A purchasing body for municipal housing and schools is tendering for robotic lawn mowers. Caretakers no longer have time to mow shared lawns weekly, so the mower must work unattended inside a buried boundary wire and return to docks already installed. Residents and children cross these lawns. Anyone must be able to stop it at once, and a lifted machine must not keep cutting. Caretakers set the cutting height a few times a season. Town depots do repairs with hand tools and a bench grinder; they do not want to stock throwaway wear parts.

The maker moulds plastic garden machinery and has a small metal shop. Its moulds take at most four side slides, and assembly is by hand.

| Need | Target or limit |
|---|---|
| Volume | 4,000 a year |
| Price | €1,400 tendered, about €650 works cost |
| Size | within 860 × 600 × 400 mm |
| Mass | 17 kg at most |
| Lawn | 1,500 m², slopes to 30% |
| Cut | at least 280 mm wide; heights from 25 or lower to 90 mm or higher, in steps of 16 mm or less |
| Running | 1 h at a mean draw of 98 W |
| Battery | 25.2 V, to suit depot testers; under 100 Wh for simpler transport |
| Recharge | within 90 min |
| Dock | 36 V on two sprung pads, 30 mm wide, 195 mm apart, 260 mm above ground |
| Weather | IP44, outdoors April to October |
| Blade stop | within 2 s |
| Misuse without damage | 200 N on the stop control; 15 N m of twist on the cutting unit; 9 N m at a stalled drive wheel |
| Safety | EN 50636-2-107 |

The designer's answer:

**1. What the lawn asks of the drives**

At 17 kg on a 30% slope, gravity pulls back with 48 N. I allow 0.12 of the load, 19 N, for rolling in grass. On wheels of 115 mm radius that is 67 × 0.115 / 2 = 3.9 N m per wheel. I take gearmotors rated 5 N m, 9 N m peak, at 55 rpm, which gives 0.66 m/s. With a 320 mm cut, the mower sweeps about 760 m² an hour, overlaps included.

**2. Fitting a wide blade between the wheels**

Two driven rear wheels steer by their speed difference, and two casters carry the nose. The blade axis lies 223 mm ahead of the axle, where the 372 mm shield just clears the battery well. The casters swivel 170 mm off centre, and their guard walls clear the shield by about 11 mm. A single middle caster would have to move nearly 60 mm further forward, and would leave three wheels on a cross slope.

**3. A blade the depot can sharpen**

Small swinging knives on a disc need less guarding, but they are throwaway parts. I choose one rigid four-armed blade of hardened 2 mm C45, held by four screws and reground on a bench grinder. A 0.35 N m brushless motor drives it directly at 2,600 rpm.

The price of a rigid blade is guarding. Its tips run about 15 mm inside the shield and more than 80 mm inside the outer faces of the side skirts. The shield's rim hangs 2 mm below the cutting edge and moves with it, so this holds at every height.

**4. Cutting height without a second motor**

A height motor needs a driver, a sensor and a guide. For a few settings a season, the works cost rules it out. Raising the whole chassis would mean linking four wheels. Instead, the blade motor sits in a threaded cup that the user turns by the shield, after switching off the main switch, which leaves the motor bridges dead.

- Six thread starts with an 83 mm lead cover 19 to 102 mm in one turn. Stops at both ends keep the motor cable from winding up.
- The thread climbs at 11°, too steep to trust friction under vibration. Sprung detents every 60° give seven settings, 13.8 mm apart.
- A one-piece internal thread would need an unscrewing mould. Instead, three threaded acetal inserts form the nut. They line a plain drum in turn with three that carry the detents, and each is drawn radially.
- At 15 N m against a stop, with friction of 0.1, the axial force is about 560 N, or 93 N on each of the six ring screws.

**5. Keeping the wheel's load off the gearbox**

If the whole 167 N weight lands on one wheel, a wheel fixed straight to the 8 mm gearbox shaft would bend it by 167 × 74 mm = 12.4 N m, about 245 MPa. So each wheel has its own 12 mm stainless shaft in two 6001 bearings. The outer one then sees 167 × 44 / 16 = 460 N and the shaft about 28 MPa. The gearbox only has to pass torque, through a sliding key. At 9 N m that key bears on the shaft with 2,250 N / (13 × 1.2 mm) = 144 MPa.

The bearing seats, the flange and the recess that centres the gearmotor are cut in one chucking of a die-cast housing. A sintered steel hub passes right through the plastic wheel, so the nut tightens on metal.

**6. Stopping without trusting software**

A switch under the button would need a wire through the cover. A magnet in the button works through the pocket floor instead, and two Hall sensors read it from the dry side. Both must see a button at rest. Otherwise a latch opens the motor relay, switches the bridges off and then shorts the motor windings, without the processor.

Each caster spindle drops 6 mm when the nose is lifted, and its magnet leaves another sensor. Two lifted casters clear the same latch. A lift at the tail does rely on software: the tilt sensor and an electrode in the rear handle act through the processor. So does a lift at one side, which frees only one caster. The tilt sensor has to let a 30% slope pass, so on level ground one side can rise 480 × 0.29 = 139 mm before it trips. Before release, the drive wheels must therefore get lift sensors too, and any two lifted wheels must clear the latch without the processor. That takes more than a magnet and a board: each axle housing is screwed fast to the chassis, so a lifted drive wheel doesn't drop. Still to be worked out is a sprung mount that lets wheel, housing and gearmotor sink a few millimetres, keeps the tub sealed and holds against the 9 N m of a stalled wheel. The model doesn't have this yet: it has lift sensors only at the casters.

The blade's inertia is about 0.0026 kg m². Stopping it from 272 rad/s in 2 s takes a mean 0.35 N m, which shorted windings should give.

**7. Dry electronics inside a wet shell**

Sealing the long outer seam would be costly and fragile. I let rain through it and drain the skirts and pockets. Only an inner tub is sealed, by an 8 mm sponge channel that the cover presses 3 mm. A 200 × 3 mm O-ring seals the height drum's flange, a greased sponge ring wipes the moving cup, and membrane vents equalise pressure.

The cover is ASA for sunlight, the chassis glass-filled PP for stiffness. The cover's eight screws stand in slots, because the two plastics expand differently.

**8. Supply, dock and leads**

Seven cells in series, two in parallel, give 25.2 V × 3.9 Ah = 98 Wh. Two bent 6 mm stainless rods on the nose take the dock's 36 V, and the charger gives 3.5 A. The motors' feed has a 20 A fuse, for about 9 A rated and 18 A peak.

The blade cable lies coiled in the cup for its one turn. Leads to the cover hang in loops, so it lifts 200 mm before they are unplugged.

**Making it at 4,000 a year**

- Shells, wheels, drum, cup and carrier: injection moulded. The chassis needs two slides and the cup four, the maker's limit.
- Drive wheel and caster treads: TPE moulded over PP, so no tyre has to be stretched over a rim by hand.
- Axle housings: die cast, then machined where they locate, seal or are tapped.
- Wheel shafts, spindles, motor plates and blade hub: turned.
- Caster forks: stamped and bent. Blade: laser cut, bent, hardened and ground.
- Bought: motors, battery, bearings, shaft seals, O-ring, display, main switch and fasteners.

**Assembly and service**

1. Screw the blade motor into its cup. With the drum mouth up, slide in the inserts, screw in the cup, and close with ring and wiper.
2. Lower this unit onto its O-ring from above. Fit the shield from below.
3. Build and fit the wheel drives, then the casters.
4. Fit sensors, clips, the main board on its carrier, then the battery under its hood.
5. Lay the lip seal, connect the finished cover and screw it down from below.
6. Fit wheels, blade hub and blade last.

The blade and wheels come off without opening the tub. Eight screws open it for the battery and boards.

**Check against the brief**

| Target | Verdict |
|---|---|
| Size, mass | Met: 775 × 535 × 360 mm, 15 kg |
| Cut | Met: 320 mm wide, 19 to 102 mm high, 13.8 mm steps |
| 1,500 m² | To be tested; 12 h with 90 min charges sweeps about 2.4 times that area |
| 30% slope | Torque met, 3.9 of 5 N m; grip on wet grass to be tested |
| Battery | Met: 25.2 V, 98 Wh |
| 1 h running | Narrowly missed: 98 Wh gives 1 h at 98 W only if the whole charge is used, and the mower switches off just before that. Staying under 100 Wh leaves less than 2 Wh to add, so the buyer must settle before release: may the run be slightly shorter, or the battery larger and slower to charge? |
| Recharge | To be tested: 3.9 / 3.5 = 1.1 h plus the final taper |
| Dock | Met: rods 194 mm apart at 260 mm height |
| Boundary wire, return to dock | To be tested: three coils sense the wire |
| People on the lawn | Not shown: the bumper is fixed, so I must work out whether the accelerometer feels a light touch or a bump sensor is needed |
| IP44, EN 50636-2-107 | To be tested, the standard only once the drive wheels sense a lift |
| Blade stop | To be tested; estimate 1.7 s, if the shorted windings average 0.42 N m |
| No cutting when lifted | Missed at the tail and at one side, where a lift relies on the processor and can trip too late, until the drive wheels have a mount that senses a lift; to be tested at the nose |
| 200 N on stop | About 6 MPa where the button lands; the cover's floor to be tested |
| 15 N m twist | To be tested: the drum ring bends across 24 mm between stop and screws |
| 9 N m stalled wheel | Key and wheel shaft hold, at 144 MPa where stainless 303 yields at 190 MPa or more; the plastic wheel's socket to be tested |
| Volume, price | Not costed; parts and assembly must be priced against the €650 before release. Hand-set height, moulded thread inserts and bought drives serve it |

Trade-offs I accept:

- With all motors at their rating, about 230 W, the battery lasts only about 25 minutes.
- At the lowest cut the shield rides 17 mm above ground and will touch bumps.
- The casters' bolts clamp through plastic sleeves that creep, so their nuts are self-locking.

design.py (build123d, millimetres) builds the pieces and their assembly, and ends with product, the parts list, where each made piece names the folder of its shop programs. Its other words: bodies: what moves as one, the first standing still; joins: how the copies of a body hold; joints: a tree, each at 0 in the pose drawn; holds_by: the pair that keeps a setting, or hand, or load; stops: copies that meet at the end of a range; rolls: how it runs on the floor; springs: their two ends; cables: drawn only; order: each copy with the way it comes from, and how far; show: about six seconds of the product at work; along: threaded on before the wire is fixed; bends: pressed aside as the other moves; yearly: how many are made in a year; spec: the ratings, loads, sizes and flows of such a product; drives: what moves each axis. Part 1 of 3:

FILE: design.py
"""Robotic lawn mower: two driven wheels, two casters, and one rigid blade on a hand-set height screw."""

import math
from functools import cache

from build123d import *

# The origin lies on the ground under the rear axle; the nose points to -y.

SIDES = (-1, 1)
WALL = 3.0  # of the large mouldings
DRAFT, POST_DRAFT = 0.6, 1.0  # degrees, on hidden walls and ribs, and on bosses
SLOPE, POST_SLOPE = math.tan(math.radians(DRAFT)), math.tan(math.radians(POST_DRAFT))
# Thread-forming screws by diameter: pilot hole, clearance hole, boss
PILOT = {2.2: 1.7, 2.9: 2.3, 3.5: 2.8, 4.2: 3.3, 4.8: 3.8}
CLEAR = {2.9: 3.4, 3.5: 4.0, 4.2: 4.8, 4.8: 5.4}
BOSS = {2.2: 4.6, 2.9: 6.0, 3.5: 7.2, 4.2: 8.4, 4.8: 9.6}
WASHER_T, MOTOR_WASHER_T, WHEEL_WASHER_T, SEAL_WASHER_T, NUT_T, TERMINAL_T, CLIP_T = 1.6, 1, 2, 2, 5.2, 0.8, 2.4

# ---- Axes
AXLE_Z = 115
WHEEL_X = 240  # middle of a drive wheel
BLADE_Y = -223
SWIVEL_X, SWIVEL_Y = 170, -445
SWIVEL_ANGLE = 25
TRAIL = 24
CUT_LOW, LEAD = 19, 83  # lowest cut, and the rise in the height screw's one turn
HEIGHT_TURN = 300  # degrees up from the lowest cut
LIFT = LEAD * HEIGHT_TURN / 360

# ---- The seam between cover and chassis, as runs of (y, z)
SEAM = [
    [(-620, 166), (-557, 177), (-508, 186), (-383, 198), (-270, 207), (-140, 214), (-88, 218)],
    [(-88, 218), (-46, 248), (-8, 262), (33, 265), (75, 258), (98, 249)],
    [(98, 249), (150, 239), (260, 224)],
]
SEAM_GAP = 0.4
# The chassis' lower edge, as runs of (y, z)
HEM = [
    [(-620, 122), (-565, 133), (-520, 143), (-462, 149)],
    [(-462, 149), (-446, 166)],
    [(-446, 166), (-270, 181), (-102, 191)],
    [(-102, 191), (-80, 214), (-44, 241), (-8, 254), (33, 257), (75, 250), (98, 238)],
    [(98, 238), (108, 190)],
    [(108, 190), (160, 200), (205, 220), (260, 222)],
]
# The seal between the inner walls, as runs of (y, z)
SEAL_LINE = [[(-620, 200), (0, 277)], [(0, 277), (260, 256)]]

# ---- Cover
# Hips: x and y on the seam, heading of the section, inset and height of the shoulder
HIPS = [
    (260, -55, 0, 21, 273),
    (258, -140, 3, 22, 271),
    (246, -270, 8, 21, 260),
    (226, -383, 13, 17, 243),
    (209, -455, 19, 14, 230),
    (200, -483, 27, 14, 225),
    (185, -507, 42, 15, 222),
    (160, -524, 57, 17, 220),
    (131, -537, 68, 18, 219),
    (100, -547, 77, 19, 219),
    (60, -553, 85, 20, 212),
]
SHOULDER_RUN, SHOULDER_RISE, HIP_BULGE = 78, 13, 1.5
# Hull: y, height of the deck, its drop at the ridge, half width and depth of the scoop,
# x of the ridge's foot, its height, x of its outer edge, x and z of the flank's knee, how far back the knee lies
HULL_FRONT = [
    (-566, 163, 11, 40, 0, 66, 0, 78, 88, 134, 0),
    (-557, 184, 10, 42, 0, 70, 0, 82, 93, 153, 0),
    (-545, 212, 9, 44, 0, 76, 0, 89, 102, 178, 0),
    (-529, 236, 7, 46, 0, 83, 1, 97, 114, 197, 0),
    (-500, 261, 5, 50, 0, 94, 1, 109, 132, 211, 0),
    (-465, 278, 4, 55, 0, 104, 2, 119, 148, 221, 0),
    (-385, 296, 5, 65, 0, 121, 3, 135, 171, 235, 0),
    (-300, 312, 6, 81, 5, 133, 4, 148, 187, 248, 0),
    (-200, 327, 7, 93, 9, 143, 4, 162, 202, 258, 6),
    (-100, 338, 8, 101, 13, 150, 5, 173, 213, 266, 26),
    (8, 345, 9, 101, 9, 157, 5, 183, 214, 276, 58),
]
HULL_REAR = [
    HULL_FRONT[-1],
    (90, 304, 8, 95, 0, 156, 4, 181, 208, 243, 24),
    (150, 273, 7, 90, 0, 150, 3, 174, 192, 229, 9),
    (188, 253, 5, 80, 0, 138, 2, 158, 168, 223, 4),
    (201, 246, 4, 70, 0, 120, 1, 138, 145, 220, 3),
]
FLANK_BULGE = 2.5
# Fenders: y, x of the outer face at FENDER_Z, height of the outer edge
FENDER = [(-158, 250, 188), (-139, 252, 220), (-112, 255, 252), (-68, 260, 279), (-15, 264, 293), (30, 265, 295), (68, 263, 289), (86, 259, 283)]
FENDER_Z, FENDER_LEAN, FENDER_IN, FENDER_RISE = 260, 0.14, 168, 8
# The dock's recess in the nose: corners of its floor and of its mouth
DOCK_FLOOR = [(66, -575, 204), (81, -487, 233)]
DOCK_MOUTH = [(86, -575, 264), (108, -459, 293)]
# Pockets for the stop housing and the display panel
POCKET_X, POCKET_FRONT, POCKET_REAR, POCKET_FLOOR = 106, -121, 5, 320.5  # rain runs out over the front corners
GUTTER = (8, 14, 78, -112)  # a hollow in the floor, under each front corner of the housing
PANEL_TILT = 26.5
PANEL_AT = (0, 57, 321.5)  # middle of the panel's face
PANEL_W, PANEL_L, PANEL_H = 196, 96, 12
HATCH_W, HATCH_L = 142, 76  # opening under the panel
GRIP_X, GRIP_FRONT, GRIP_REAR = 78, 128, 168  # the handle's opening
SPILLWAY_W, SPILLWAY_Y, SPILLWAY_Z, SPILLWAY_FALL = 128, 96.5, 287, 0.14  # drains the panel's pocket into that opening
# Cover screws: x, y, height of the seat, depth of the pilot hole
COVER_SCREWS = [(148, -495, 197, 22), (193, -250, 237, 26), (209, -56, 255, 29), (122, 152, 245, 17)]
COVER_SLOT, COVER_MIDDLE = 2, -170  # their slots point to this y, so that the two plastics may shrink and swell apart
COVER_CLIPS_AT = [(-104, -370, 274), (-128, -170, 304)]  # bosses for the charging leads' clips
# Charging rods: the two legs as x, y, height of the rail there, height of the nut's seat
ROD_LEGS = [(109, -476, 273, 250), (90, -525, 233, 208)]
ROD_D, ROD_BEND, ROD_ARC, ROD_PROUD = 6, 6, 110, 5
ROD_TAILS, ROD_THREADS = (16.5, 10.5), (20, 14)  # each leg below its seat, and its M6 thread
ROD_BASE_W, ROD_BASE_T, ROD_BED = 11, 3, -0.7  # the base, and how far over the rail its bed lies
ROD_PLINTH, ROD_BACKING_Z = 8, 216  # the bed stands on a plinth where the ridge falls away, and has a wall behind it where it is sunk
# The upper leg enters the sealed tub through a sleeve on the base: its socket in the cover, the socket's floor and the sleeve's end
ROD_SOCKET_D, ROD_SOCKET_Z, ROD_SLEEVE_Z, ROD_SLEEVE_TIGHT = 9, 262.5, 265, 0.3

# ---- Chassis
NOSE_Y, LEDGE = -559, 1.5  # the seam's foremost point, and how far the chassis stands outside the seam
# The rim round the nose, at each of the front hips and in the middle: width of its sloping ledge, height of the bumper's top
RIM = [(3, 168), (6, 165), (9, 163), (10.5, 161), (11, 159), (10, 157), (8.5, 156), (6, 155)]
BUMPER_OUT = 6
# Outline behind the hips: x, y
TAIL_PLAN = [(265.5, -88), (267, 10), (263, 92), (209, 96), (192, 158), (166, 194), (140, 205)]
TAIL_ROUND = [0, 40, 14, 8, 25, 12, 12]
BAND_Z = 210
# Side skirts: z, y of the rear edge, y of the front edge, x of the inner face
SKIRT = [(37, -133.5, -314, 211), (78, -128, -329, 209), (108, -123, -346, 207), (127, -120, -370, 206), (137, -118, -402, 205), (143, -117, -432, 204)]
SKIRT_TOP = [(168, -112, -441, 203), (196, -99, -443, 202), (230, -85, -445, 201)]
SKIRT_FACE, SKIRT_FACET = (226, 210), (32, 60)  # x where the facet along the arch begins, low and high; its run in x and y
SKIRT_ROUND, SKIRT_HEEL = 4, (-158.5, 64.3, 28)  # the blend along its lower edges; y, z and radius of its round rear corner
SKIRT_INSET = [(30, 7.7), (165, 1.4), (235, 0.6)]  # z, and how far the skirt lies inside the band
# The sealed tub between the inner walls, the pan under it and the rear well: x, y
TUB = [(118, -494), (132, -405), (152, -386), (195, -386), (195, -335), (176, -300), (176, -110), (194, -70), (194, 66), (150, 112)]
TUB_FLOOR, TUB_TOP, TUB_ROUND = 159, 280, 14
PAN = [(110, -486), (125, -401), (149, -378), (187, -378), (187, -337), (168, -302), (168, -74), (136, -46), (136, 0)]
PAN_FLOOR = 139
WELL = [(88, -30), (116, -54), (150, -54), (150, 98)]
WELL_FLOOR = 68
SEAT_X, SEAT_W = 165, 82  # face and size of a square motor seat
# Ribbed nose pocket: x, y at its floor
NOSE = [(11, -539), (18, -548), (34, -547), (41, -537), (63, -535), (70, -543), (92, -538), (106, -527), (106, -508)]
NOSE_FLOOR = 72
GUSSET_X, GUSSET_Y = 103, -462  # the slanted web behind each end of the pocket
GUARD_R, GUARD_FROM, GUARD_TO = 80, 56, 180  # the curved wall behind each caster: radius and angles
CASTER_POCKET = (44, 66)
# The seat of the cutting unit, as its upper face (r, z)
DRUM_SEAT = [(64.5, 150), (93, 150), (94, 179.6), (131, 179.6), (144.5, 162), (154, 142)]
DRUM_Z = 182  # the drum's flange lies on the screws' pads and on the two ribs that hold the O-ring
DRUM_SCREWS_R, DRUM_SCREW_COUNT = 113, 8  # outside the O-ring
SWITCH_AT = (-105, 68)  # main switch, under the well
VENT_D, COVER_VENT, CHASSIS_VENT = 12, (0, -100), (0, BLADE_Y + 114.5)  # membrane vents, each where a sprue stood
# Rain that passes the seam leaves by holes in the floors of the skirts, the nose pocket and the casters' pockets
DRAIN_D, SKIRT_DRAINS, NOSE_DRAINS = 10, [(227, -175), (225, -280)], [(26, -526), (82, -523)]
CASTER_DRAIN_D, CASTER_DRAIN_X = 5, 14.4
GROMMET_D, GROMMET_BORE, GROMMET_FLANGE = 10, 5, 14  # the bare hole passes a 3-way plug, 9 across its corners
LIFT_LEAD_Z, HANDLE_LEAD = 207, (96, 111, 255)  # where leads pass the inner wall
SEAL_T, SEAL_W, SEAL_LEG, SEAL_SQUEEZE = 8, 12, 5, 3

# ---- Stop housing and button
STOP_Y, STOP_TRAVEL = -44, 6
# Outline of the housing at its foot and at both edges of the ledge round its top plate: the front's middle, a front corner, a rear corner
STOP_HOUSING = [
    [(0, -119.5, POCKET_FLOOR), (104.5, -110, POCKET_FLOOR), (104.5, 3.5, POCKET_FLOOR)],
    [(0, -117, 334.5), (104, -102, 335.5), (104, 3, 342.5)],
    [(0, -93, 337.5), (101, -86, 338), (100.8, 0, 343.5)],
]
STOP_ROOM = [  # the same inside
    [(0, -117.4, 318), (102.1, -109, 318), (102.1, 1.1, 318)],
    [(0, -114.8, 332.3), (101.6, -100.4, 333.3), (101.5, 0.5, 340.3)],
    [(0, -92, 335), (99.2, -84.6, 335.7), (99, -1.6, 341.4)],
]
STOP_TOP, STOP_FALL = 346.8, 0.065  # height of its top face at y = 0, and its fall toward the nose
STOP_FACE = [(0, -89.5), (98, -82), (98, -3)]
LABEL_X, LABEL_W, LABEL_L = 63, 58, 64  # shallow fields for the warning labels
BUTTON_W, BUTTON_L, BUTTON_TOP, BUTTON_FLANGE = 42, 64, 358.3, 334
STOP_SCREWS = [(84, -18), (84, -72)]
SPRING_Y, SPRING_D, SPRING_WIRE, SPRING_FREE, SPRING_FITTED = 19, 9, 0.7, 27, 19
STOP_RIB_X, STOP_RIB_Z = 15, (305, BUTTON_FLANGE - 2 - STOP_TRAVEL)  # ribs through the floor, on which the button lands
STOP_GUIDE_Y, STOP_GUIDE_H = 7.2, 15  # two ribs guide its stem
MAGNET_D, MAGNET_T = 8, 3

# ---- Display panel
PANEL_WALL, PANEL_GASKET = 2.5, 2
PANEL_GASKET_OUT, PANEL_GASKET_IN = (PANEL_W + 1, PANEL_L + 1, 6), (PANEL_W - 11, PANEL_L - 11, 2)
PANEL_SCREWS = [(82, -28), (82, 28)]
LCD_Y, LCD_Z, LCD_HOLES = 14, -10.4, (75, 31)
WINDOW_W, WINDOW_L, WINDOW_T, WINDOW_R = 74, 26, 1, 3
KEYS_Y, KEY_PITCH, KEY_COUNT, KEY_D = -21, 18, 6, 11
KEY_BOARD, KEY_BOARD_Z, KEY_BOARD_HOLES = (128, 26), -10, [(-59, 0), (59, 0), (0, 9)]
TACT_H, KEYPAD_SQUEEZE = 5, 0.9

# ---- Drive wheel; z runs outward along the axle from the wheel's middle
WHEEL_W, DISC_R, RIM_R, TREAD_R = 50, 95, 101, 107
LUGS, LUG_BASE, LUG_TOP = 20, 10, 6.5
SPOKES = 5
SPOKE_POCKET, SPOKE_ROUND = [(51, -17), (110, -41), (110, 41), (51, 17)], 16  # the hollow between two spokes
POCKET_Z, NUT_Z = 13.5, 12
HUB_AF, HUB_L, HUB_FLATS, HUB_NOSE_D = 22, 20, 8.2, 16

# ---- Drive unit; z runs outward from the motor plate's face
GASKET_T, GASKET_GAP, FLANGE_W, FLANGE_R, SEAT_SCREWS = 1.2, 1, 80, 7, 62
PLATE_D, PLATE_T, PLATE_PCD, PILOT_PLAY = 66, 3, 55, 0.03
UNIT_X = SEAT_X + GASKET_GAP + PLATE_T
GEAR_D, GEAR_L, GEAR_MOTOR_L, GEAR_CAP_L, GEAR_PCD, GEAR_BOSS = 42, 50, 62, 6, 35, 25
GEAR_SHAFT_D, GEAR_SHAFT_L, GEAR_KEY_L, GEAR_KEY_Z = 8, 22, 16, 9.5
KEYWAY_W, KEY_IN_SHAFT, KEY_IN_HUB = 3, 1.8, 1.4  # DIN 6885, 3 x 3; a gearbox of this size has it on its 8 mm shaft too
FLANGE_T, HOUSING_L, FLANGE_STOCK = 4, 57.5, 1
BEARINGS_Z, SEAL_Z = (23, 39), 50.3
SHAFT_D, SHAFT_HEAD_D, SHAFT_FOOT = 12, 16, 1
HUB_Z = WHEEL_X - UNIT_X + NUT_Z - WALL - HUB_L
SHAFT_THREAD, SHAFT_END = HUB_Z + HUB_L - 1, HUB_Z + HUB_L + 16

# ---- Caster
CASTER_R, CASTER_W, CASTER_DISC_R = 50, 35, 39.5
FORK_TOP, FORK_T, FORK_IN, FORK_BEND = 116, 2.5, 46, 2.5
FORK_FRONT, FORK_REAR, FORK_KNEE, FORK_EYE = -15, 16, 20, 10
SPINDLE_D, COLLAR_D, SPIGOT_D = 12, 16, 9
FORK_SPIGOT_D, FORK_BOLT_D = SPIGOT_D + 0.2, 6.4
BRACKET_Z, BRACKET_TOP, BRACKET_SCREWS, BUSH_D = 128, 186, 21, 14
SPINDLE_DROP, SPINDLE_TOP = 6, 200
CLIP_Z = BRACKET_TOP + 1 + SPINDLE_DROP
CASTER_BEARING_Z, CASTER_SEAT_D, CASTER_RIM_W, CASTER_RIBS = 10, 18.91, 27, 8

# ---- Cutting unit, drawn at the lowest cut
CUP_R, CUP_BOTTOM, CUP_BAND, CUP_TOP = 63, 52, 157, 207
STARTS, THREAD_R, THREAD_ROOT, THREAD_CREST, THREAD_PLAY = 6, 69.6, 4.8, 1.7, 0.25
THREAD_Z = (162, 201)  # where the ridges begin and end
PITCH = LEAD / STARTS
RAMP_R, RIB_R, BUMP_R = 65.5, 66, 63.5
INSERT_R, INSERT_BOTTOM, FINGER_ROOT, FINGER_PRELOAD = 70, CUP_BAND, -20, 0.3
DETENT_RIB_R, DETENT_RIB_T = 77, 0.9
LIP_R, LIP_H = 67, 2.6  # a lip at each end of the drum keeps the inserts against its wall
THREAD_INSERT_T, DETENT_INSERT_T = 2.4, 1.6
DRUM_R, DRUM_TOP, DRUM_FLANGE_R, KEY_W = 79, CUP_TOP + LEAD, 122, 4
RING_R, RING_SCREWS_R = 92.3, 88.4
O_RING_D, O_RING_CORD, O_RING_GROOVE = 200, 3, 4.2
WIPER_RADII, WIPER_T = (60.5, 70), 6
MOTOR_Z, MOTOR_D, MOTOR_L, MOTOR_PCD, MOTOR_PILOT, MOTOR_SHAFT_D = 62, 68, 100, 48, 26, 10
SHIELD_R, SHIELD_SCREWS_R, SHIELD_SCREW_COUNT, SHIELD_GRIPS = 186, 52, 6, 12
SHIELD_RIBS, SHIELD_RIB_TOP, SHIELD_RIB_END = 24, 61, 140
# The shield's upper face (r, z), and how each corner is blended
SHIELD = [(15, 52), (98, 52), (106, 58), (142, 58), (171, 43), (179, 20), (SHIELD_R, 20)]
SHIELD_BLENDS = [0, 3, 3, 8, 9, 1.5, 0]
BLADE_R, BLADE_T, BLADE_W, BLADE_TIP_W, BLADE_ARMS, BLADE_DISH = 160, 2, 44, 26, 4, 16
BLADE_KNEE, BLADE_ANGLE, BLADE_BEND, BLADE_BEVEL = 72, 22, 6, 25
BLADE_Z = CUT_LOW + BLADE_DISH
BLADE_HUB_D, BLADE_HUB_TOP, BLADE_FLANGE_D, BLADE_FLANGE_T, BLADE_PILOT, BLADE_PCD = 20, 58, 48, 7, 18, 34
BLADE_KEY_L, BLADE_KEY_Z, MOTOR_SHAFT_END = 10, 48, 22

# ---- Battery, boards
BATTERY, BATTERY_Y, BATTERY_Z = (64, 76, 128), 46, 75
HOOD_EAR_X, HOOD_EAR_Z = 50, 92
PAD_T, PAD_R = 6, 4
BOARD_T = 1.6
MAIN_BOARD, MAIN_BOARD_AT = (240, 108), (0, -50, 227)
MAIN_HOLES = [(x, y) for x in (-114, 0, 114) for y in (-48, 48)]
# Sockets on the main board: x, y. Only a left and a right one of the same kind take each other's plugs
SOCKETS = {
    "left wheel": (-88, -44), "blade": (-25.8, -44), "right wheel": (30, -44), "switch": (111, -8), "battery": (109, -28), "charge": (102, 30), "thermistor": (103, 46),
    "left coil": (-100, 46), "left lift": (-84, 46), "rear coil": (-66, 46), "stop": (-48, 46), "panel": (-30, 46), "handle": (32, 46), "right lift": (48, 46), "right coil": (64, 46),
}
KEY_SOCKETS, COIL_SOCKET, HALL_SOCKET = {"main": (-34, -8), "display": (30, -8)}, (0, -11), (-19, 0)
CARRIER_PLATE, CARRIER_DEPTH, CARRIER_FOOT_X = -9, -27, 134
CARRIER_FOOT_Z, CARRIER_FOOT_END, CARRIER_SCREWS_Y = 169, -117, (-110, -64)
COIL_BOARD, COIL_HOLES = (48, 34), [(-19, 0), (19, 0)]
COILS_AT = [(-60, -452, 156), (60, -452, 156)]
HOOD_BOSS_H, HOOD_COIL_Y = 8, 16
HALL_BOARD, HALL_HOLES = (44, 24, -14), [(-30, -7), (-30, 7)]
# A lift switch closes over 63 mT and opens under 30: a caster's magnet gives 115 on the ground and 18 lifted.
# The stop board's two sensors measure the button's magnet, south pole down: 13 mT at rest, 65 pressed. The drives run only between 7 and 31, which ends 3.5 into the travel
LIFT_BOARD_Z, STOP_BOARD_Z = 204, POCKET_FLOOR - 5
ELECTRODE, ELECTRODE_R, ELECTRODE_AT, ELECTRODE_SCREWS = (150, 14, 0.5), 3, (0, 182, 244), 60
CLIPS_AT = [(146, -330, 156), (152, -150, 156)]  # posts for the cable clips
CLIP_BORE, COVER_CLIP_BORE = 10, 6


# ---------------------------------------------------------------- Ways to shape


def smooth(rows, count, by=(0, 1)):
    """`count` rows at even steps, on curves that pass through the given rows without overshoot."""
    steps = [math.dist([a[i] for i in by], [b[i] for i in by]) for a, b in zip(rows, rows[1:])]
    rates = [[(v - u) / h for u, v in zip(a, b)] for a, b, h in zip(rows, rows[1:], steps)]
    slopes = [rates[0], *([2 * p * q / (p + q) if p * q > 0 else 0 for p, q in zip(a, b)] for a, b in zip(rates, rates[1:])), rates[-1]]
    out = []
    for i in range(count):
        s, k = i * sum(steps) / (count - 1), 0
        while k < len(steps) - 1 and s > steps[k]:
            s, k = s - steps[k], k + 1
        t, h = s / steps[k], steps[k]
        weights = ((1 + 2 * t) * (1 - t) ** 2, t * t * (3 - 2 * t), t * (1 - t) ** 2 * h, t * t * (t - 1) * h)
        out.append([sum(w * v for w, v in zip(weights, four)) for four in zip(rows[k], rows[k + 1], slopes[k], slopes[k + 1])])
    return out


def both(half):
    """A symmetric outline from its points on the +x side."""
    return [*half, *[(-p[0], *p[1:]) for p in reversed(half) if p[0]]]


def blended(points, blends, closed=True, arcs=False):
    """Edges through the corner points, each corner blended over its length in `blends`."""
    edges, ends, count = [], [], len(points)
    for k, (p, blend) in enumerate(zip(points, blends)):
        a, b = (p + (q - p) * min(blend / (q - p).length, 0.47) for q in (points[k - 1], points[(k + 1) % count]))
        if arcs and blend:
            a, b = (p + (q - p).normalized() * min((a - p).length, (b - p).length) for q in (a, b))
        ends.append((a, b, [Edge.make_tangent_arc(a, p - a, b) if arcs else Edge.make_bezier(a, p, b)] if blend else []))
    for k, (_, b, corner) in enumerate(ends):
        edges += corner + ([Edge.make_line(b, ends[(k + 1) % count][0])] if closed or k < count - 1 else [])
    return edges


def facing(points):
    return sum((a.cross(b) for a, b in zip(points, points[1:] + points[:1])), Vector()).normalized()


def skin(sections, blends, wall=0.0, shut=(False, False), crease=None, ruled=False):
    """A solid lofted through sections of corner points; with `wall`, the room inside it.
    shut: the ends that have a wall too. crease: the section at which the loft breaks."""
    sections, last = [[Vector(p) for p in s] for s in sections], len(sections) - 1
    sense = math.copysign(1, facing(sections[0]).dot(sum(sections[1], Vector()) - sum(sections[0], Vector())))
    wires = []
    for k, section in enumerate(sections):
        points, square = [], facing(section) * sense
        for j, p in enumerate(section):
            along = ((sections[min(k + 1, last)][j] - p) if k < last else (p - sections[k - 1][j])).normalized()
            along = (along + (p - sections[k - 1][j]).normalized()).normalized() if k else along
            n1, n2 = (along.cross(e).normalized() * sense for e in (p - section[j - 1], section[(j + 1) % len(section)] - p))
            move = (n1 + n2) * (wall / (1 + n1.dot(n2)))
            if k in (0, last):
                move += along * ((wall * shut[k > 0] * (-1 if k else 1) - move.dot(square)) / along.dot(square))
            points.append(p + move)
        wires.append(Wire(blended(points, blends)))
    if crease is None:
        return Solid.make_loft(wires, ruled)
    faces = [*Shell.make_loft(wires[: crease + 1]).faces(), *Shell.make_loft(wires[crease:]).faces(), Face(wires[0]), Face(wires[-1])]
    return Solid(Shell(faces)).fix()


def inset(outline, by):
    """The corners of an anticlockwise outline, moved inward."""
    points, out = [Vector(p) for p in outline], []
    for k, p in enumerate(points):
        n1, n2 = (Vector(0, 0, 1).cross(e).normalized() for e in (p - points[k - 1], points[(k + 1) % len(points)] - p))
        out.append(p + (n1 + n2) * (by / (1 + n1.dot(n2))))
    return out


def drafted(outline, radius, tip, root, by=0.0, slope=SLOPE):
    """A prism with round corners that has the outline, moved inward by `by`, at the height `tip`, and widens toward `root`."""
    rims, faces, count = [], [], len(outline)
    for z, d in ((tip, by), (root, by - slope * abs(root - tip))):
        points, corners = [p + Vector(0, 0, z) for p in inset(outline, d)], []
        for k, p in enumerate(points):
            u, v = (p - points[k - 1]).normalized(), (points[(k + 1) % count] - p).normalized()
            turn = math.atan2(u.cross(v).Z, u.dot(v))
            r = math.copysign(radius, turn) - d if radius > abs(by) + 0.2 else 0
            corners.append((p - u * r * math.tan(turn / 2), p + v * r * math.tan(turn / 2), Vector(-u.Y, u.X, 0) * r, turn))
        rims.append(corners)
    edges = [[], []]
    for k in range(count):
        (a0, b0, to_centre, turn), (a1, b1, _, _) = rims[0][k], rims[1][k]
        c0, c1 = rims[0][(k + 1) % count][0], rims[1][(k + 1) % count][0]
        if to_centre.length:
            axis = Axis(a0 + to_centre, (0, 0, turn))
            faces.append(Face.revolve(Edge.make_line(a0, a1), abs(math.degrees(turn)), axis))
        faces.append(Face(Wire.make_polygon([b0, c0, c1, b1])))
        for rim, a, b, c in zip(edges, (a0, a1), (b0, b1), (c0, c1)):
            rim += [Edge.make_tangent_arc(a, Vector(to_centre.Y, -to_centre.X, 0) * turn, b)] if to_centre.length else []
            rim.append(Edge.make_line(b, c))
    return Solid(Shell(faces + [Face(Wire(rim)) for rim in edges]))


def rect(w, l, x=0.0, y=0.0):
    return [(x + w / 2, y - l / 2), (x + w / 2, y + l / 2), (x - w / 2, y + l / 2), (x - w / 2, y - l / 2)]


def post(x, y, d, tip, root, slope=POST_SLOPE):
    """A round post, d across at the height `tip`, that widens toward `root`."""
    plane, length = Plane((x, y, tip), x_dir=(1, 0, 0), z_dir=(0, 0, root - tip)), abs(root - tip)
    return Solid.make_cone(d / 2, d / 2 + slope * length, length, plane) if slope else Solid.make_cylinder(d / 2, length, plane)


def pin(x, y, d, z0, z1):
    return post(x, y, d, z0, z1, 0)


def pilot(x, y, screw, mouth, end):
    """The cored hole for a thread-forming screw."""
    return post(x, y, PILOT[screw] + 0.15 - 0.024 * abs(end - mouth), end, mouth, 0.012)


def rib(a, b, t, tip, root):
    """An upright rib from a to b, t thick at the height `tip`."""
    a, b = Vector(a), Vector(b)
    side = Vector(0, 0, 1).cross(b - a).normalized() * (t / 2)
    return drafted([a - side, b - side, b + side, a + side], 0, tip, root)


def bar(a, b):
    """A solid with flat faces between two polygons."""
    sides = [[a[k - 1], a[k], b[k], b[k - 1]] for k in range(len(a))]
    return Solid(Shell([Face(Wire.make_polygon(corners)) for corners in (a, b, *sides)]))


def block(x0, x1, y0, y1, z0, z1):
    return Solid.make_box(abs(x1 - x0), abs(y1 - y0), abs(z1 - z0), Plane((min(x0, x1), min(y0, y1), min(z0, z1))))


def turned(profile, blends=None):
    """A solid of revolution about z, from corners (r, z)."""
    points = [Vector(r, 0, z) for r, z in profile]
    return Solid.revolve(Face(Wire(blended(points, blends or [0] * len(points), arcs=True))), 360, Axis.Z)


def under(runs, rise=0.0):
    """All that lies below a line of (y, z) runs, right across the machine."""
    lines = [[Vector(-400, y, z + rise) for y, z in run] for run in runs]
    edges = [Edge.make_spline(line) if len(line) > 2 else Edge.make_line(*line) for line in lines]
    corners = [lines[-1][-1], Vector(-400, runs[-1][-1][0], -100), Vector(-400, runs[0][0][0], -100), lines[0][0]]
    return Solid.extrude(Face(Wire(edges + [Edge.make_line(a, b) for a, b in zip(corners, corners[1:])])), (800, 0, 0))


def height(runs, y):
    """The height of a line of runs at y."""
    run = next(r for r in runs if r[0][0] <= y <= r[-1][0])
    (y0, z0), (y1, z1) = next((a, b) for a, b in zip(run, run[1:]) if a[0] <= y <= b[0])
    return z0 + (z1 - z0) * (y - y0) / (y1 - y0)


def pair(*shapes):
    """The shapes and their mirror images on the other side."""
    return [*shapes, *[s.mirror(Plane.YZ) for s in shapes]]


def polar(radius, count, start=0.0):
    return [(radius * math.cos(a), radius * math.sin(a)) for a in (math.radians(start + 360 * k / count) for k in range(count))]


# ---------------------------------------------------------------- Cover

PANEL_PLANE = Plane(PANEL_AT, x_dir=(-1, 0, 0), z_dir=(0, math.sin(math.radians(PANEL_TILT)), math.cos(math.radians(PANEL_TILT))))


def hull(wall):
    """The middle of the cover: deck, scoop, the two ridges and the flanks under them."""
    front, sections = smooth(HULL_FRONT, 24), []
    for y, top, drop, scoop, depth, foot, ridge, edge, knee, knee_z, back in front + smooth(HULL_REAR, 9)[1:]:
        deck = lambda x: top - drop * (x / foot) ** 2
        floor, crest = scoop - 6 - 0.7 * depth, deck(foot) + ridge
        middle = ((edge + knee) / 2 + FLANK_BULGE, y + back / 2, (crest - 2 + knee_z) / 2 + FLANK_BULGE / 2)
        half = [(0, y, top - depth + 0.3), (floor, y, deck(floor) - depth), (scoop, y, deck(scoop)), (foot, y, deck(foot)),
                (foot + 0.4 * (edge - foot), y, crest), (edge, y, crest - 2), middle, (knee, y + back, knee_z), (knee + 3, y + back, 110)]
        sections.append(both(half))
    sections[-1] = [(x, HULL_REAR[-1][0] + 0.12 * (HULL_REAR[-1][1] - z), z) for x, _, z in sections[-1]]  # the tail's end leans in
    blends = [60, 2.5, 2.5, 3, 2.5, 3, 30, 0, 0]
    return skin(sections, blends + blends[:0:-1], wall, (False, True), len(front) - 1)


def hip(wall):
    """The side of the cover from the seam up to the shoulder, and the shoulder's top."""
    sections = []
    for x, y, heading, lean, top in smooth(HIPS, 26):
        seam, way = height(SEAM, min(y, SEAM[0][-1][0])), math.radians(heading)
        below = -lean * 14 / (top - seam) * 0.8
        corners = [(below, seam - 14), (lean / 2 - HIP_BULGE, (seam + top) / 2), (lean, top), (lean + SHOULDER_RUN, top + SHOULDER_RISE), (lean + SHOULDER_RUN, seam - 14)]
        sections.append([(x - u * math.cos(way), y + u * math.sin(way), z) for u, z in corners])
    return skin(sections, [0, 20, 5, 0, 0], wall)


def fender(wall):
    """The arch over a drive wheel."""
    sections = []
    for y, x, top in smooth(FENDER, 14, by=(0, 2)):
        face = lambda z: (x - FENDER_LEAN * (z - FENDER_Z), y, z)
        sections.append([face(160), face(top), (FENDER_IN, y, top + FENDER_RISE), (FENDER_IN, y, 160)])
    sections[-1] = [(x, y + 0.12 * (FENDER[-1][2] - z), z) for x, y, z in sections[-1]]  # its rear end leans in
    return skin(sections, [0, 6, 0, 0], wall, (False, True))


def hollows(wall):
    """What is sunk into the cover: the dock's recess, the two pockets, the handle's opening and the spillway that leads to it."""
    dock = skin([both(DOCK_FLOOR), both(DOCK_MOUTH)], [0, 5, 5, 0], -wall, (True, False), ruled=True)
    stop = drafted(rect(2 * POCKET_X, POCKET_REAR - POCKET_FRONT, 0, (POCKET_REAR + POCKET_FRONT) / 2), 5, POCKET_FLOOR - wall, 360, -wall, 0.03)
    floor = [PANEL_PLANE.from_local_coords((x, y, -PANEL_H)) for x, y in rect(PANEL_W + 4, PANEL_L + 18, 0, 6)]
    mouth = [p + Vector(math.copysign(2, p.X), 28 if p.Y > PANEL_AT[1] else -2, 50) for p in floor]
    panel = skin([floor, mouth], [5] * 4, -wall, (True, False), ruled=True)
    grip = drafted(rect(2 * GRIP_X, GRIP_REAR - GRIP_FRONT, 0, (GRIP_REAR + GRIP_FRONT) / 2), 12, 215, 310, -wall, 0.06)
    bed = [Vector(x, y, SPILLWAY_Z - SPILLWAY_FALL * (y - SPILLWAY_Y)) for x, y in rect(SPILLWAY_W, 44, 0, SPILLWAY_Y + 22)]
    spillway = skin([bed, [p + Vector(math.copysign(2, p.X), 2 if p.Y > GRIP_FRONT else -2, 30) for p in bed]], [0] * 4, -wall, (True, False), ruled=True)
    return [dock, stop, panel, grip, spillway]


@cache
def cover_body(wall=0.0):
    """The cover's outer shape, running on below the seam; with `wall`, the room inside it."""
    with BuildPart() as body:
        add(hull(wall))
        add(pair(hip(wall)))
        add(pair(fender(wall)))
        add(hollows(wall), mode=Mode.SUBTRACT)
        add(pair(rod_plinth(wall)))
    return body.part


def rod_frame():
    """The upright plane of a charging rod, the span between its legs and the middle (u, z) of the rail's curve in it."""
    (x0, y0, z0, _), (x1, y1, z1, _) = ROD_LEGS
    way = Vector(x1 - x0, y1 - y0)
    a, b = Vector(0, z0), Vector(way.length, z1)
    centre = (a + b) / 2 + (b - a).normalized().cross(Vector(0, 0, 1)) * math.sqrt(ROD_ARC**2 - (b - a).length ** 2 / 4)
    return Location((x0, y0, 0), (0, 0, math.degrees(math.atan2(way.Y, way.X)))), way.length, centre


def rod_bed(inner, outer, play=0.0, tip=205, root=300):
    """The strip under a rod, between two distances from the rail; it widens from the height `tip` toward `root`."""
    _, span, centre = rod_frame()
    with BuildPart() as bed:
        with BuildSketch(Plane.XZ):
            with Locations(centre):
                Circle(ROD_ARC + outer)
                Circle(ROD_ARC + inner, mode=Mode.SUBTRACT)
        extrude(amount=ROD_BASE_W, both=True)
        add(drafted(rect(span + ROD_BASE_W, ROD_BASE_W, span / 2), ROD_BASE_W / 2 - 0.3, tip, root, -play), mode=Mode.INTERSECT)
    return bed.part


def rod_plinth(wall):
    """What a rod's bed stands on, a little wider than the base; with `wall`, the room inside it."""
    return rod_bed(-ROD_PLINTH - wall, ROD_BED - wall, 0.5 - wall, 300, 205).moved(rod_frame()[0])


@cache
def cover_moulding():
    rod_place = rod_frame()[0]
    thinned = lambda by: [Vector(p) + (q - Vector(p)) * SLOPE * (height(SEAL_LINE, p[1]) - 215) for p, q in zip(both(TUB), inset(both(TUB), by))]  # one thickness all along the rib's edge
    with BuildPart() as seal_rib:  # presses on the lip seal
        add(drafted(thinned(1), TUB_ROUND, 215, 345, 0.25))
        add(drafted(thinned(-1), TUB_ROUND, 215, 345, 1.75, -SLOPE), mode=Mode.SUBTRACT)
        add(under(SEAL_LINE, SEAL_T - SEAL_SQUEEZE), mode=Mode.SUBTRACT)
    bosses = pair(*[post(x, y, BOSS[4.8] - 0.6, z, z + depth + 12) for x, y, z, depth in COVER_SCREWS], *[post(x, y, 12, seat, rail + 10) for x, y, rail, seat in ROD_LEGS])
    bosses += pair(rod_bed(ROD_BED - WALL, ROD_PROUD, WALL, ROD_BACKING_Z).moved(rod_place))
    board_screws = [(v, STOP_Y - u) for u, v in HALL_HOLES]
    bosses += [post(x, y, BOSS[2.9], STOP_BOARD_Z, POCKET_FLOOR) for x, y in board_screws]
    bosses += [post(x, y, BOSS[4.2] - 0.6, z, z + 25) for x, y, z in COVER_CLIPS_AT]
    bosses += pair(rib((STOP_RIB_X, POCKET_FRONT + 1), (STOP_RIB_X, POCKET_REAR - 1), 1.7, STOP_RIB_Z[0], POCKET_FLOOR - 1))
    on_floor = [post(x, y, BOSS[2.9], STOP_RIB_Z[1] - 0.2, POCKET_FLOOR - 1) for x, y in board_screws]
    on_floor += pair(rib((STOP_RIB_X, POCKET_FRONT + 14), (STOP_RIB_X, POCKET_REAR - 7), 1.7, STOP_RIB_Z[1], POCKET_FLOOR - 1))
    on_floor += [rib((-6, STOP_Y + s * STOP_GUIDE_Y), (6, STOP_Y + s * STOP_GUIDE_Y), 1.7, POCKET_FLOOR + STOP_GUIDE_H, POCKET_FLOOR - 1) for s in SIDES]
    pilots = pair(*[pilot(x, y, 4.8, z - 1, z + depth) for x, y, z, depth in COVER_SCREWS])
    pilots += [pilot(x, y, 2.9, STOP_BOARD_Z - 1, POCKET_FLOOR + 4) for x, y in board_screws]
    pilots += [pilot(x, y, 4.2, z - 1, z + 16) for x, y, z in COVER_CLIPS_AT]
    holes = pair(*[post(x, y, ROD_D + 0.4, seat - 1, rail + 15) for x, y, rail, seat in ROD_LEGS], *[pin(x, y, CLEAR[3.5], POCKET_FLOOR - 5, POCKET_FLOOR + 2) for x, y in STOP_SCREWS])
    holes += pair(post(*ROD_LEGS[0][:2], ROD_SOCKET_D, ROD_SOCKET_Z, ROD_LEGS[0][2] + ROD_PROUD))
    holes += pair(drafted(rect(*GUTTER), 2, POCKET_FLOOR - 0.8, POCKET_FLOOR + 0.2))
    for x, y in both(PANEL_SCREWS):  # slots, as these screws stand square to the panel
        p = PANEL_PLANE.from_local_coords((x, y, -PANEL_H - WALL / 2))
        holes.append(drafted(rect(CLEAR[3.5], 5.8, p.X, p.Y), 1.8, p.Z - 5, p.Z + 5))
    p = PANEL_PLANE.from_local_coords((0, 0, -PANEL_H - WALL / 2))
    holes.append(drafted(rect(HATCH_W, HATCH_L * PANEL_PLANE.z_dir.Z, 0, p.Y), 4, p.Z - 21, p.Z + 25))
    with BuildPart() as cover:
        add(cover_body())
        add(under(SEAM, SEAM_GAP), mode=Mode.SUBTRACT)
        add(cover_body(WALL).cut(seal_rib.part, *bosses), mode=Mode.SUBTRACT)
        add(on_floor)
        add(pilots + holes + pair(rod_bed(ROD_BED, 12, 0.2).moved(rod_place)), mode=Mode.SUBTRACT)
        with BuildSketch(Plane.XY.offset(POCKET_FLOOR)):  # seats of the button's springs
            with Locations((0, STOP_Y - SPRING_Y), (0, STOP_Y + SPRING_Y)):
                Circle(SPRING_D / 2 + 2)
                Circle(SPRING_D / 2 + 0.4, mode=Mode.SUBTRACT)
        extrude(amount=2.5)
    return cover.part


def make_cover():
    with BuildPart() as cover:
        add(cover_moulding())
        add(pin(*COVER_VENT, VENT_D, POCKET_FLOOR - WALL - 1, POCKET_FLOOR + 1), mode=Mode.SUBTRACT)
    return cover.part


ROD_FEET = [seat - tail for (*_, seat), tail in zip(ROD_LEGS, ROD_TAILS)]


def rod_path():
    """A rod's centre line in its plane: the middles of its two end bends and the angles at which the long arc begins and ends."""
    _, span, centre = rod_frame()
    reach = ROD_ARC + ROD_PROUD - ROD_BEND
    angles = [math.acos((u - centre.X) / reach) for u in (ROD_BEND, span - ROD_BEND)]
    return [(centre.X + reach * math.cos(a), centre.Y + reach * math.sin(a)) for a in angles], [math.degrees(a) for a in angles]


def make_charging_rod(d=ROD_D):
    _, span, centre = rod_frame()
    (upper, lower), (start, end) = rod_path()
    with BuildPart() as rod:
        with BuildLine(Plane.XZ) as path:
            Line((0, ROD_FEET[0]), (0, upper[1]))
            CenterArc(upper, ROD_BEND, 180, start - 180)
            CenterArc((centre.X, centre.Y), ROD_ARC + ROD_PROUD, start, end - start)
            CenterArc(lower, ROD_BEND, end, -end)
            Line((span, lower[1]), (span, ROD_FEET[1]))
        with BuildSketch(Plane.XY.offset(ROD_FEET[0])):
            Circle(d / 2)
        sweep(path=path.wire())
    return rod.part


def make_rod_base():
    """The black rubber strip that beds a rod and grips its legs to seal them."""
    with BuildPart() as base:
        add(rod_bed(ROD_BED, ROD_BED + ROD_BASE_T))
        add(post(0, 0, ROD_SOCKET_D + ROD_SLEEVE_TIGHT, ROD_SLEEVE_Z, ROD_LEGS[0][2] + ROD_PROUD).cut(rod_bed(ROD_BED + 1, 12)))  # the sleeve
        add([pin(u, 0, ROD_D - 0.6, 200, 300) for u in (0, rod_frame()[1])], mode=Mode.SUBTRACT)
        add(make_charging_rod(ROD_D - 0.7), mode=Mode.SUBTRACT)
    return base.part


def make_lip_seal():
    """A channel of closed-cell EPDM sponge that rides on the chassis' inner wall. The cover's rib sinks 3 into it, so it bears 1.5 of warp either way."""
    with BuildPart() as seal:
        add(drafted(both(TUB), TUB_ROUND, 190, 300, 0.8 - SEAL_W / 2, 0))
        add(drafted(both(TUB), TUB_ROUND, 190, 300, 0.8 + SEAL_W / 2, 0), mode=Mode.SUBTRACT)
        add(under(SEAL_LINE, SEAL_T), mode=Mode.INTERSECT)
        add(under(SEAL_LINE, -SEAL_LEG), mode=Mode.SUBTRACT)
        add(inner_wall().cut(tub(WALL)), mode=Mode.SUBTRACT)
    return seal.part


# ---------------------------------------------------------------- Stop button and display panel


def stop_face(outline, rise=0.0):
    return [(x, y, STOP_TOP + STOP_FALL * y + rise) for x, y in outline]


def stop_body(wall):
    face = stop_face([(p.X, p.Y) for p in inset(both(STOP_FACE), wall / 2)], -wall)
    lid = skin([*[both(s) for s in (STOP_ROOM if wall else STOP_HOUSING)], face], [80] + [5 - wall / 2] * 4, ruled=True)
    collar = [stop_face(rect(BUTTON_W + grow, BUTTON_L + grow, 0, STOP_Y), rise) for grow, rise in ((21.5, -1.6 - wall), (11, 4))]
    return lid.fuse(skin(collar, [6] * 4, wall, (False, True), ruled=True))


def make_stop_housing():
    opening = rect(BUTTON_W + 0.6, BUTTON_L + 0.6, 0, STOP_Y)
    sleeve = drafted(opening, 4.5, BUTTON_FLANGE, 355, -2.2)  # guides the button
    bosses = [post(x, y, BOSS[3.5] - 0.4, POCKET_FLOOR + 0.8 * SEAL_WASHER_T, 350) for x, y in both(STOP_SCREWS)]
    with BuildPart() as housing:
        add(stop_body(0))
        add(stop_body(2.5).cut(sleeve, *bosses), mode=Mode.SUBTRACT)
        add(drafted(opening, 4.5, BUTTON_FLANGE - 1, 356), mode=Mode.SUBTRACT)
        add([pilot(x, y, 3.5, POCKET_FLOOR, STOP_TOP + STOP_FALL * y - 3) for x, y in both(STOP_SCREWS)], mode=Mode.SUBTRACT)
        for side in SIDES:
            field = rect(LABEL_W, LABEL_L, side * LABEL_X, STOP_Y)
            add(skin([stop_face(field, -0.5), stop_face([(p.X, p.Y) for p in inset(field, -0.5)], 0.5)], [3] * 4, ruled=True), mode=Mode.SUBTRACT)
    return housing.part


def button_body(wall):
    level = lambda shrink, z: [(x, y, z + STOP_FALL * y * (z > BUTTON_FLANGE)) for x, y in rect(BUTTON_W - shrink, BUTTON_L - shrink)]
    return skin([level(0, BUTTON_FLANGE - 2 - wall), level(0.5, BUTTON_TOP - 8), level(5, BUTTON_TOP - 1.5), level(9, BUTTON_TOP)], [4.5] * 4, wall, (False, True), ruled=True)


def make_stop_button():
    foot, seat = POCKET_FLOOR + STOP_TRAVEL, POCKET_FLOOR + SPRING_FITTED
    inside = [post(0, y, d, z, BUTTON_TOP + STOP_FALL * y - 1.2) for y, d, z in ((0, MAGNET_D + 3.6, foot), (-SPRING_Y, SPRING_D + 0.4, seat), (SPRING_Y, SPRING_D + 0.4, seat))]
    ribs = [rib((-x, -y), (x, y), 1.2, seat + 4, BUTTON_TOP + 3) for x, y in ((BUTTON_W, 0), (0, BUTTON_L))]  # tie the stem to the walls
    with BuildPart() as button:
        add(button_body(0))
        with BuildSketch(Plane.XY.offset(BUTTON_FLANGE)):  # the flange that keeps it in
            RectangleRounded(BUTTON_W + 6, BUTTON_L + 6, 6)
        extrude(amount=-2)
        add(button_body(2.2), mode=Mode.SUBTRACT)
        add(inside + [r & button_body(1) for r in ribs])
        add([post(0, y, SPRING_D - 2 * SPRING_WIRE - 0.6, seat - 3, seat) for y in (-SPRING_Y, SPRING_Y)])
        add([post(0, y, 4, BUTTON_TOP + STOP_FALL * y - 2.6, seat - 4) for y in (-SPRING_Y, SPRING_Y)], mode=Mode.SUBTRACT)
        add([post(0, 0, MAGNET_D - 2, BUTTON_TOP - 2.6, foot), post(0, 0, MAGNET_D + 0.05, foot + MAGNET_T + 0.2, foot)], mode=Mode.SUBTRACT)
    return button.part


def make_button_spring():
    with BuildPart() as spring:
        with BuildSketch():
            Circle(SPRING_D / 2)
            Circle(SPRING_D / 2 - SPRING_WIRE, mode=Mode.SUBTRACT)
        extrude(amount=SPRING_FITTED)
    return spring.part


KEYS = [((k - (KEY_COUNT - 1) / 2) * KEY_PITCH, KEYS_Y) for k in range(KEY_COUNT)]
LCD_SCREWS = rect(*LCD_HOLES, 0, LCD_Y)
KEY_BOARD_SCREWS = [(x, KEYS_Y + y) for x, y in KEY_BOARD_HOLES]
KEYPAD_FOOT = KEY_BOARD_Z - KEYPAD_SQUEEZE
PANEL_RIM = -PANEL_H + 0.62 * PANEL_GASKET


def make_display_panel():
    posts = [(both(PANEL_SCREWS), 3.5, -PANEL_H), (LCD_SCREWS, 2.2, LCD_Z), (KEY_BOARD_SCREWS, 2.9, KEY_BOARD_Z)]
    with BuildPart() as panel:
        add(drafted(rect(PANEL_W, PANEL_L), 6, 0, PANEL_RIM, 0.3, 0.03))
        fillet(panel.edges().group_by(Axis.Z)[-1], 2)
        add(drafted(rect(PANEL_W, PANEL_L), 6, -PANEL_WALL, -PANEL_H, PANEL_WALL + 0.2, 0.03), mode=Mode.SUBTRACT)
        for places, screw, z in posts:
            add([post(x, y, BOSS[screw], z, -1) for x, y in places])
            add([pilot(x, y, screw, z, -1.3) for x, y in places], mode=Mode.SUBTRACT)
        with BuildSketch():  # the window's rebate, and the opening in it
            with Locations((0, LCD_Y)):
                RectangleRounded(WINDOW_W + 0.4, WINDOW_L + 0.4, WINDOW_R + 0.2)
        extrude(amount=-WINDOW_T, mode=Mode.SUBTRACT)
        with BuildSketch():
            with Locations((0, LCD_Y)):
                RectangleRounded(WINDOW_W - 8, WINDOW_L - 8, 1.5)
            with Locations(*KEYS):
                Circle(KEY_D / 2 + 0.4)
        extrude(amount=-PANEL_WALL, mode=Mode.SUBTRACT)
    return panel.part


def make_window():
    with BuildPart() as window:
        with BuildSketch():
            RectangleRounded(WINDOW_W, WINDOW_L, WINDOW_R)
        extrude(amount=WINDOW_T)
    return window.part


def make_keypad():
    """Silicone keys on one sheet, which a frame presses to the panel."""
    sheet, length = -PANEL_WALL - 1.2, KEY_COUNT * KEY_PITCH + 2
    with BuildPart() as keypad:
        with BuildSketch(Plane.XY.offset(-PANEL_WALL)):
            with Locations((0, KEYS_Y)):
                RectangleRounded(length, 23, 2)
        extrude(amount=KEYPAD_FOOT + PANEL_WALL)
        with BuildSketch(Plane.XY.offset(sheet)):
            with Locations((0, KEYS_Y)):
                RectangleRounded(length - 4, 19, 1)
        extrude(amount=-10, mode=Mode.SUBTRACT)
        add([post(x, y, KEY_D - 0.2, 1.5, sheet) for x, y in KEYS])
        fillet(keypad.edges().group_by(Axis.Z)[-1], 1.2)
        add([post(x, y, 4, KEY_BOARD_Z + TACT_H + 0.25, sheet) for x, y in KEYS])
        x, y = KEY_BOARD_SCREWS[-1]  # the frame runs round this boss
        add(pin(x, y, BOSS[2.9] + 3.6, KEYPAD_FOOT, sheet) & block(-9, 9, KEYS_Y, KEYS_Y + 10.5, -20, 0))
        add(pin(x, y, BOSS[2.9] + 0.6, KEYPAD_FOOT, 0), mode=Mode.SUBTRACT)
    return keypad.part

def make_panel_gasket():
    with BuildPart() as gasket:
        with BuildSketch():
            RectangleRounded(*PANEL_GASKET_OUT)
            RectangleRounded(*PANEL_GASKET_IN, mode=Mode.SUBTRACT)
        extrude(amount=PANEL_GASKET)
    return gasket.part


# ---------------------------------------------------------------- Chassis


def plan(by, z):
    """The chassis' outline at height z, moved inward by `by`."""
    hips = [(x + LEDGE * math.cos(math.radians(way)), y - LEDGE * math.sin(math.radians(way))) for x, y, way, _, _ in HIPS[:0:-1]]
    half = [(0, NOSE_Y - LEDGE), *hips, *TAIL_PLAN]
    points, n = [p + Vector(0, 0, z) for p in inset(both(half), by)], len(hips)
    front = Edge.make_spline(points[-n:] + points[: n + 1])
    return Wire([front, *blended(points[n : 1 - n], [0, *TAIL_ROUND, *TAIL_ROUND[::-1], 0], closed=False)])


def band(by, lean=SLOPE):
    return Solid.make_loft([plan(by + lean * (z - BAND_Z), z) for z in (100, 290)], True)


def rim(wall):
    """The sloping ledge and the bumper under it, round the nose."""
    half = [(x, y, heading, *sizes) for (x, y, heading, _, _), sizes in zip([*HIPS[4:], (0, NOSE_Y, 90, 0, 0)], RIM)]
    sections = []
    rows = smooth([*half, *[(-x, y, 180 - heading, *sizes) for x, y, heading, *sizes in half[-2::-1]]], 25)
    for (x, y, heading, ledge, step), end in zip(rows, [1, *[0] * (len(rows) - 2), -1]):
        seam, way = height(SEAM, y) - 1, math.radians(heading)
        corners = [(-14, seam), (LEDGE + 1, seam), (ledge + 1, seam - 1 - 0.55 * ledge), (ledge + 1.5, step + 1), (ledge + 3, step + 0.7), (ledge + BUMPER_OUT, step - 6), (ledge + BUMPER_OUT + 1.5, step - 45), (-14, step - 45)]
        ahead = lambda u, z: end * (0.9 * u - 0.1 * (seam - z))  # each end runs out in a facet
        sections.append([(x + u * math.cos(way) - ahead(u, z) * math.sin(way), y - u * math.sin(way) - ahead(u, z) * math.cos(way), z) for u, z in corners])
    return skin(sections, [0, 0, 3, 0, 0, 3.4, 0, 0], wall, (True, True))


def skirt(wall):
    """The hollow skirt on one side, with the arch that rises from it toward the caster."""
    sections, lower = [], smooth(SKIRT, 10, by=(0, 2))
    for z, rear, front, inner in lower + smooth([SKIRT[-1], *SKIRT_TOP], 6, by=(0, 2))[1:]:
        face = SKIRT_FACE[0] + (SKIRT_FACE[1] - SKIRT_FACE[0]) * (front - SKIRT[0][2]) / (SKIRT[-1][2] - SKIRT[0][2])
        sections.append([(inner, rear, z), (inner, front, z), (face, front, z), (face + SKIRT_FACET[0], front + SKIRT_FACET[1], z), (275, rear, z)])
    flank = Solid.make_loft([plan(by + 0.85 * wall, z) for z, by in SKIRT_INSET], True)
    body = (skin(sections, [5, 4, 4, 0, 0], wall, (True, False), len(lower) - 1) & flank).solid()
    body = body if wall else body.fillet(SKIRT_ROUND, body.faces().sort_by(Axis.Z)[0].edges())
    y, z, r = SKIRT_HEEL
    return body.cut(block(190, 290, y, y + 40, z - 40, z).cut(Solid.make_cylinder(r - wall, 120, Plane((180, y, z), x_dir=(0, -1, 0), z_dir=(1, 0, 0)))))


def tub(wall):
    return drafted(both(TUB), TUB_ROUND, TUB_FLOOR + wall, TUB_TOP + 10, wall)


@cache
def inner_wall():
    """The outside of the wall that stands on the deck and carries the lip seal."""
    return (drafted(both(TUB), TUB_ROUND, TUB_TOP, 170, -0.2) & under(SEAL_LINE)).cut(under(SEAM, -1.5))


def drum_seat(wall):
    """The raised ring round the cutting unit's opening: the hollow under it, or with `wall` the whole mound."""
    face = [*DRUM_SEAT, (DRUM_SEAT[-1][0] + 3.6, DRUM_SEAT[-1][1] - 6)]
    outline = [(0, 100), (face[-1][0], 100), *face[:0:-1], (0, face[1][1])]
    corners = [(max(p.X, 0) * bool(r), p.Y) for p, (r, _) in zip(inset(outline, WALL - wall), outline)]
    return turned(corners, [0, 0, 0, 0, 20, 4, 2, 2, 0][: len(corners)])


def pockets(wall):
    """All that hangs below the deck and is open to the top."""
    pan = drafted(both(PAN), 8, PAN_FLOOR + wall, TUB_FLOOR + 1 + wall * 2, wall, 0.04)
    well = drafted(both(WELL), 9, WELL_FLOOR + wall, TUB_FLOOR + 1.5 + wall * 2, wall)
    nose = drafted(both(NOSE), 4, NOSE_FLOOR + wall, 200, wall, 0.025)
    nose = nose if wall else nose.fillet(WALL, nose.edges().group_by(Axis.Z)[0])
    caster = drafted(rect(*CASTER_POCKET, SWIVEL_X, SWIVEL_Y), 14, PAN_FLOOR + wall, 210, wall, 0.02)
    return [tub(wall).fuse(pan, well), nose, *pair(caster, skirt(wall))]


@cache
def seat_cores():
    """What a side slide forms in a motor seat, z outward from the seat's face: pockets between radial ribs, the motor's hole, four pilot holes."""
    depth, bosses, ring = WELL[-1][0] + 0.3 - SEAT_X, rect(SEAT_SCREWS, SEAT_SCREWS), PLATE_D / 2 + 0.6
    with BuildPart() as cores:
        add(drafted(rect(SEAT_W - 5.4, SEAT_W - 5.4), 2, depth, 0))
        add([post(0, 0, GEAR_D + 8, 0, depth - 1), *[post(x, y, BOSS[4.8], 0, depth - 1) for x, y in bosses]], mode=Mode.SUBTRACT)
        add([rib(a, b, 1.8, 0, depth - 1) for a, b in zip(polar(GEAR_D / 2, 12, 15), polar(SEAT_W, 12, 15))], mode=Mode.SUBTRACT)
        add(turned([(ring, 0), (ring + 2.2, 0), (ring + 2.4, depth - 1), (ring - 0.2, depth - 1)]), mode=Mode.SUBTRACT)  # presses the gasket on the housing's flange, all round the motor plate
        add([post(0, 0, GEAR_D + 2, depth - 7, 0), *[pilot(x, y, 4.8, 0, depth) for x, y in bosses]])
    return [s for s in cores.solids() if s.volume > 60]


def axle_place(side, x):
    """z outward along the axle at that distance from the middle, y up."""
    return Location(Plane((side * x, 0, AXLE_Z), x_dir=(0, side, 0), z_dir=(side, 0, 0)))


def grommet_places():
    """In the middle of the inner wall, z pointing out of the tub."""
    a, b = inset(both(TUB), 0.9)[:2]
    p, n = a + (b - a) * 0.56, (b - a).normalized().cross(Vector(0, 0, 1))
    return [*[Plane((s * p.X, p.Y, LIFT_LEAD_Z), z_dir=(s * n.X, n.Y, 0)) for s in SIDES], Plane(HANDLE_LEAD, z_dir=(0, 1, 0))]


DRUM_SCREWS = [(x, BLADE_Y + y) for x, y in polar(DRUM_SCREWS_R, DRUM_SCREW_COUNT, 22.5)]
BRACKET_BOSSES = both([(SWIVEL_X, SWIVEL_Y + s * BRACKET_SCREWS) for s in SIDES])
DRAINS = both([*[(x, y, SKIRT[0][0], DRAIN_D) for x, y in SKIRT_DRAINS], *[(x, y, NOSE_FLOOR, DRAIN_D) for x, y in NOSE_DRAINS]])  # x, y, the floor's underside, diameter
CARRIER_SCREWS = both([(CARRIER_FOOT_X, y, SLOPE * (y - CARRIER_FOOT_END)) for y in CARRIER_SCREWS_Y])  # x, y, and the foot's draft there
# Posts that stand up in the chassis: x, y, top, floor, screw
POSTS = [
    *[(x, y, CARRIER_FOOT_Z - draft, PAN_FLOOR + WALL, 4.2) for x, y, draft in CARRIER_SCREWS],
    *[(s * HOOD_EAR_X, BATTERY_Y, HOOD_EAR_Z, WELL_FLOOR + WALL, 4.2) for s in SIDES],
    *[(x + u, y + v, z, PAN_FLOOR + WALL, 2.9) for x, y, z in COILS_AT for u, v in COIL_HOLES],
    *[(s * (SWIVEL_X + u), SWIVEL_Y + v, LIFT_BOARD_Z, height(SEAM, SWIVEL_Y + v), 2.9) for s in SIDES for u, v in HALL_HOLES],
    *[(s * ELECTRODE_SCREWS, *ELECTRODE_AT[1:], height(SEAM, ELECTRODE_AT[1]), 2.9) for s in SIDES],
    *[(x, y, z, PAN_FLOOR + WALL, 4.2) for x, y, z in both(CLIPS_AT)],
]
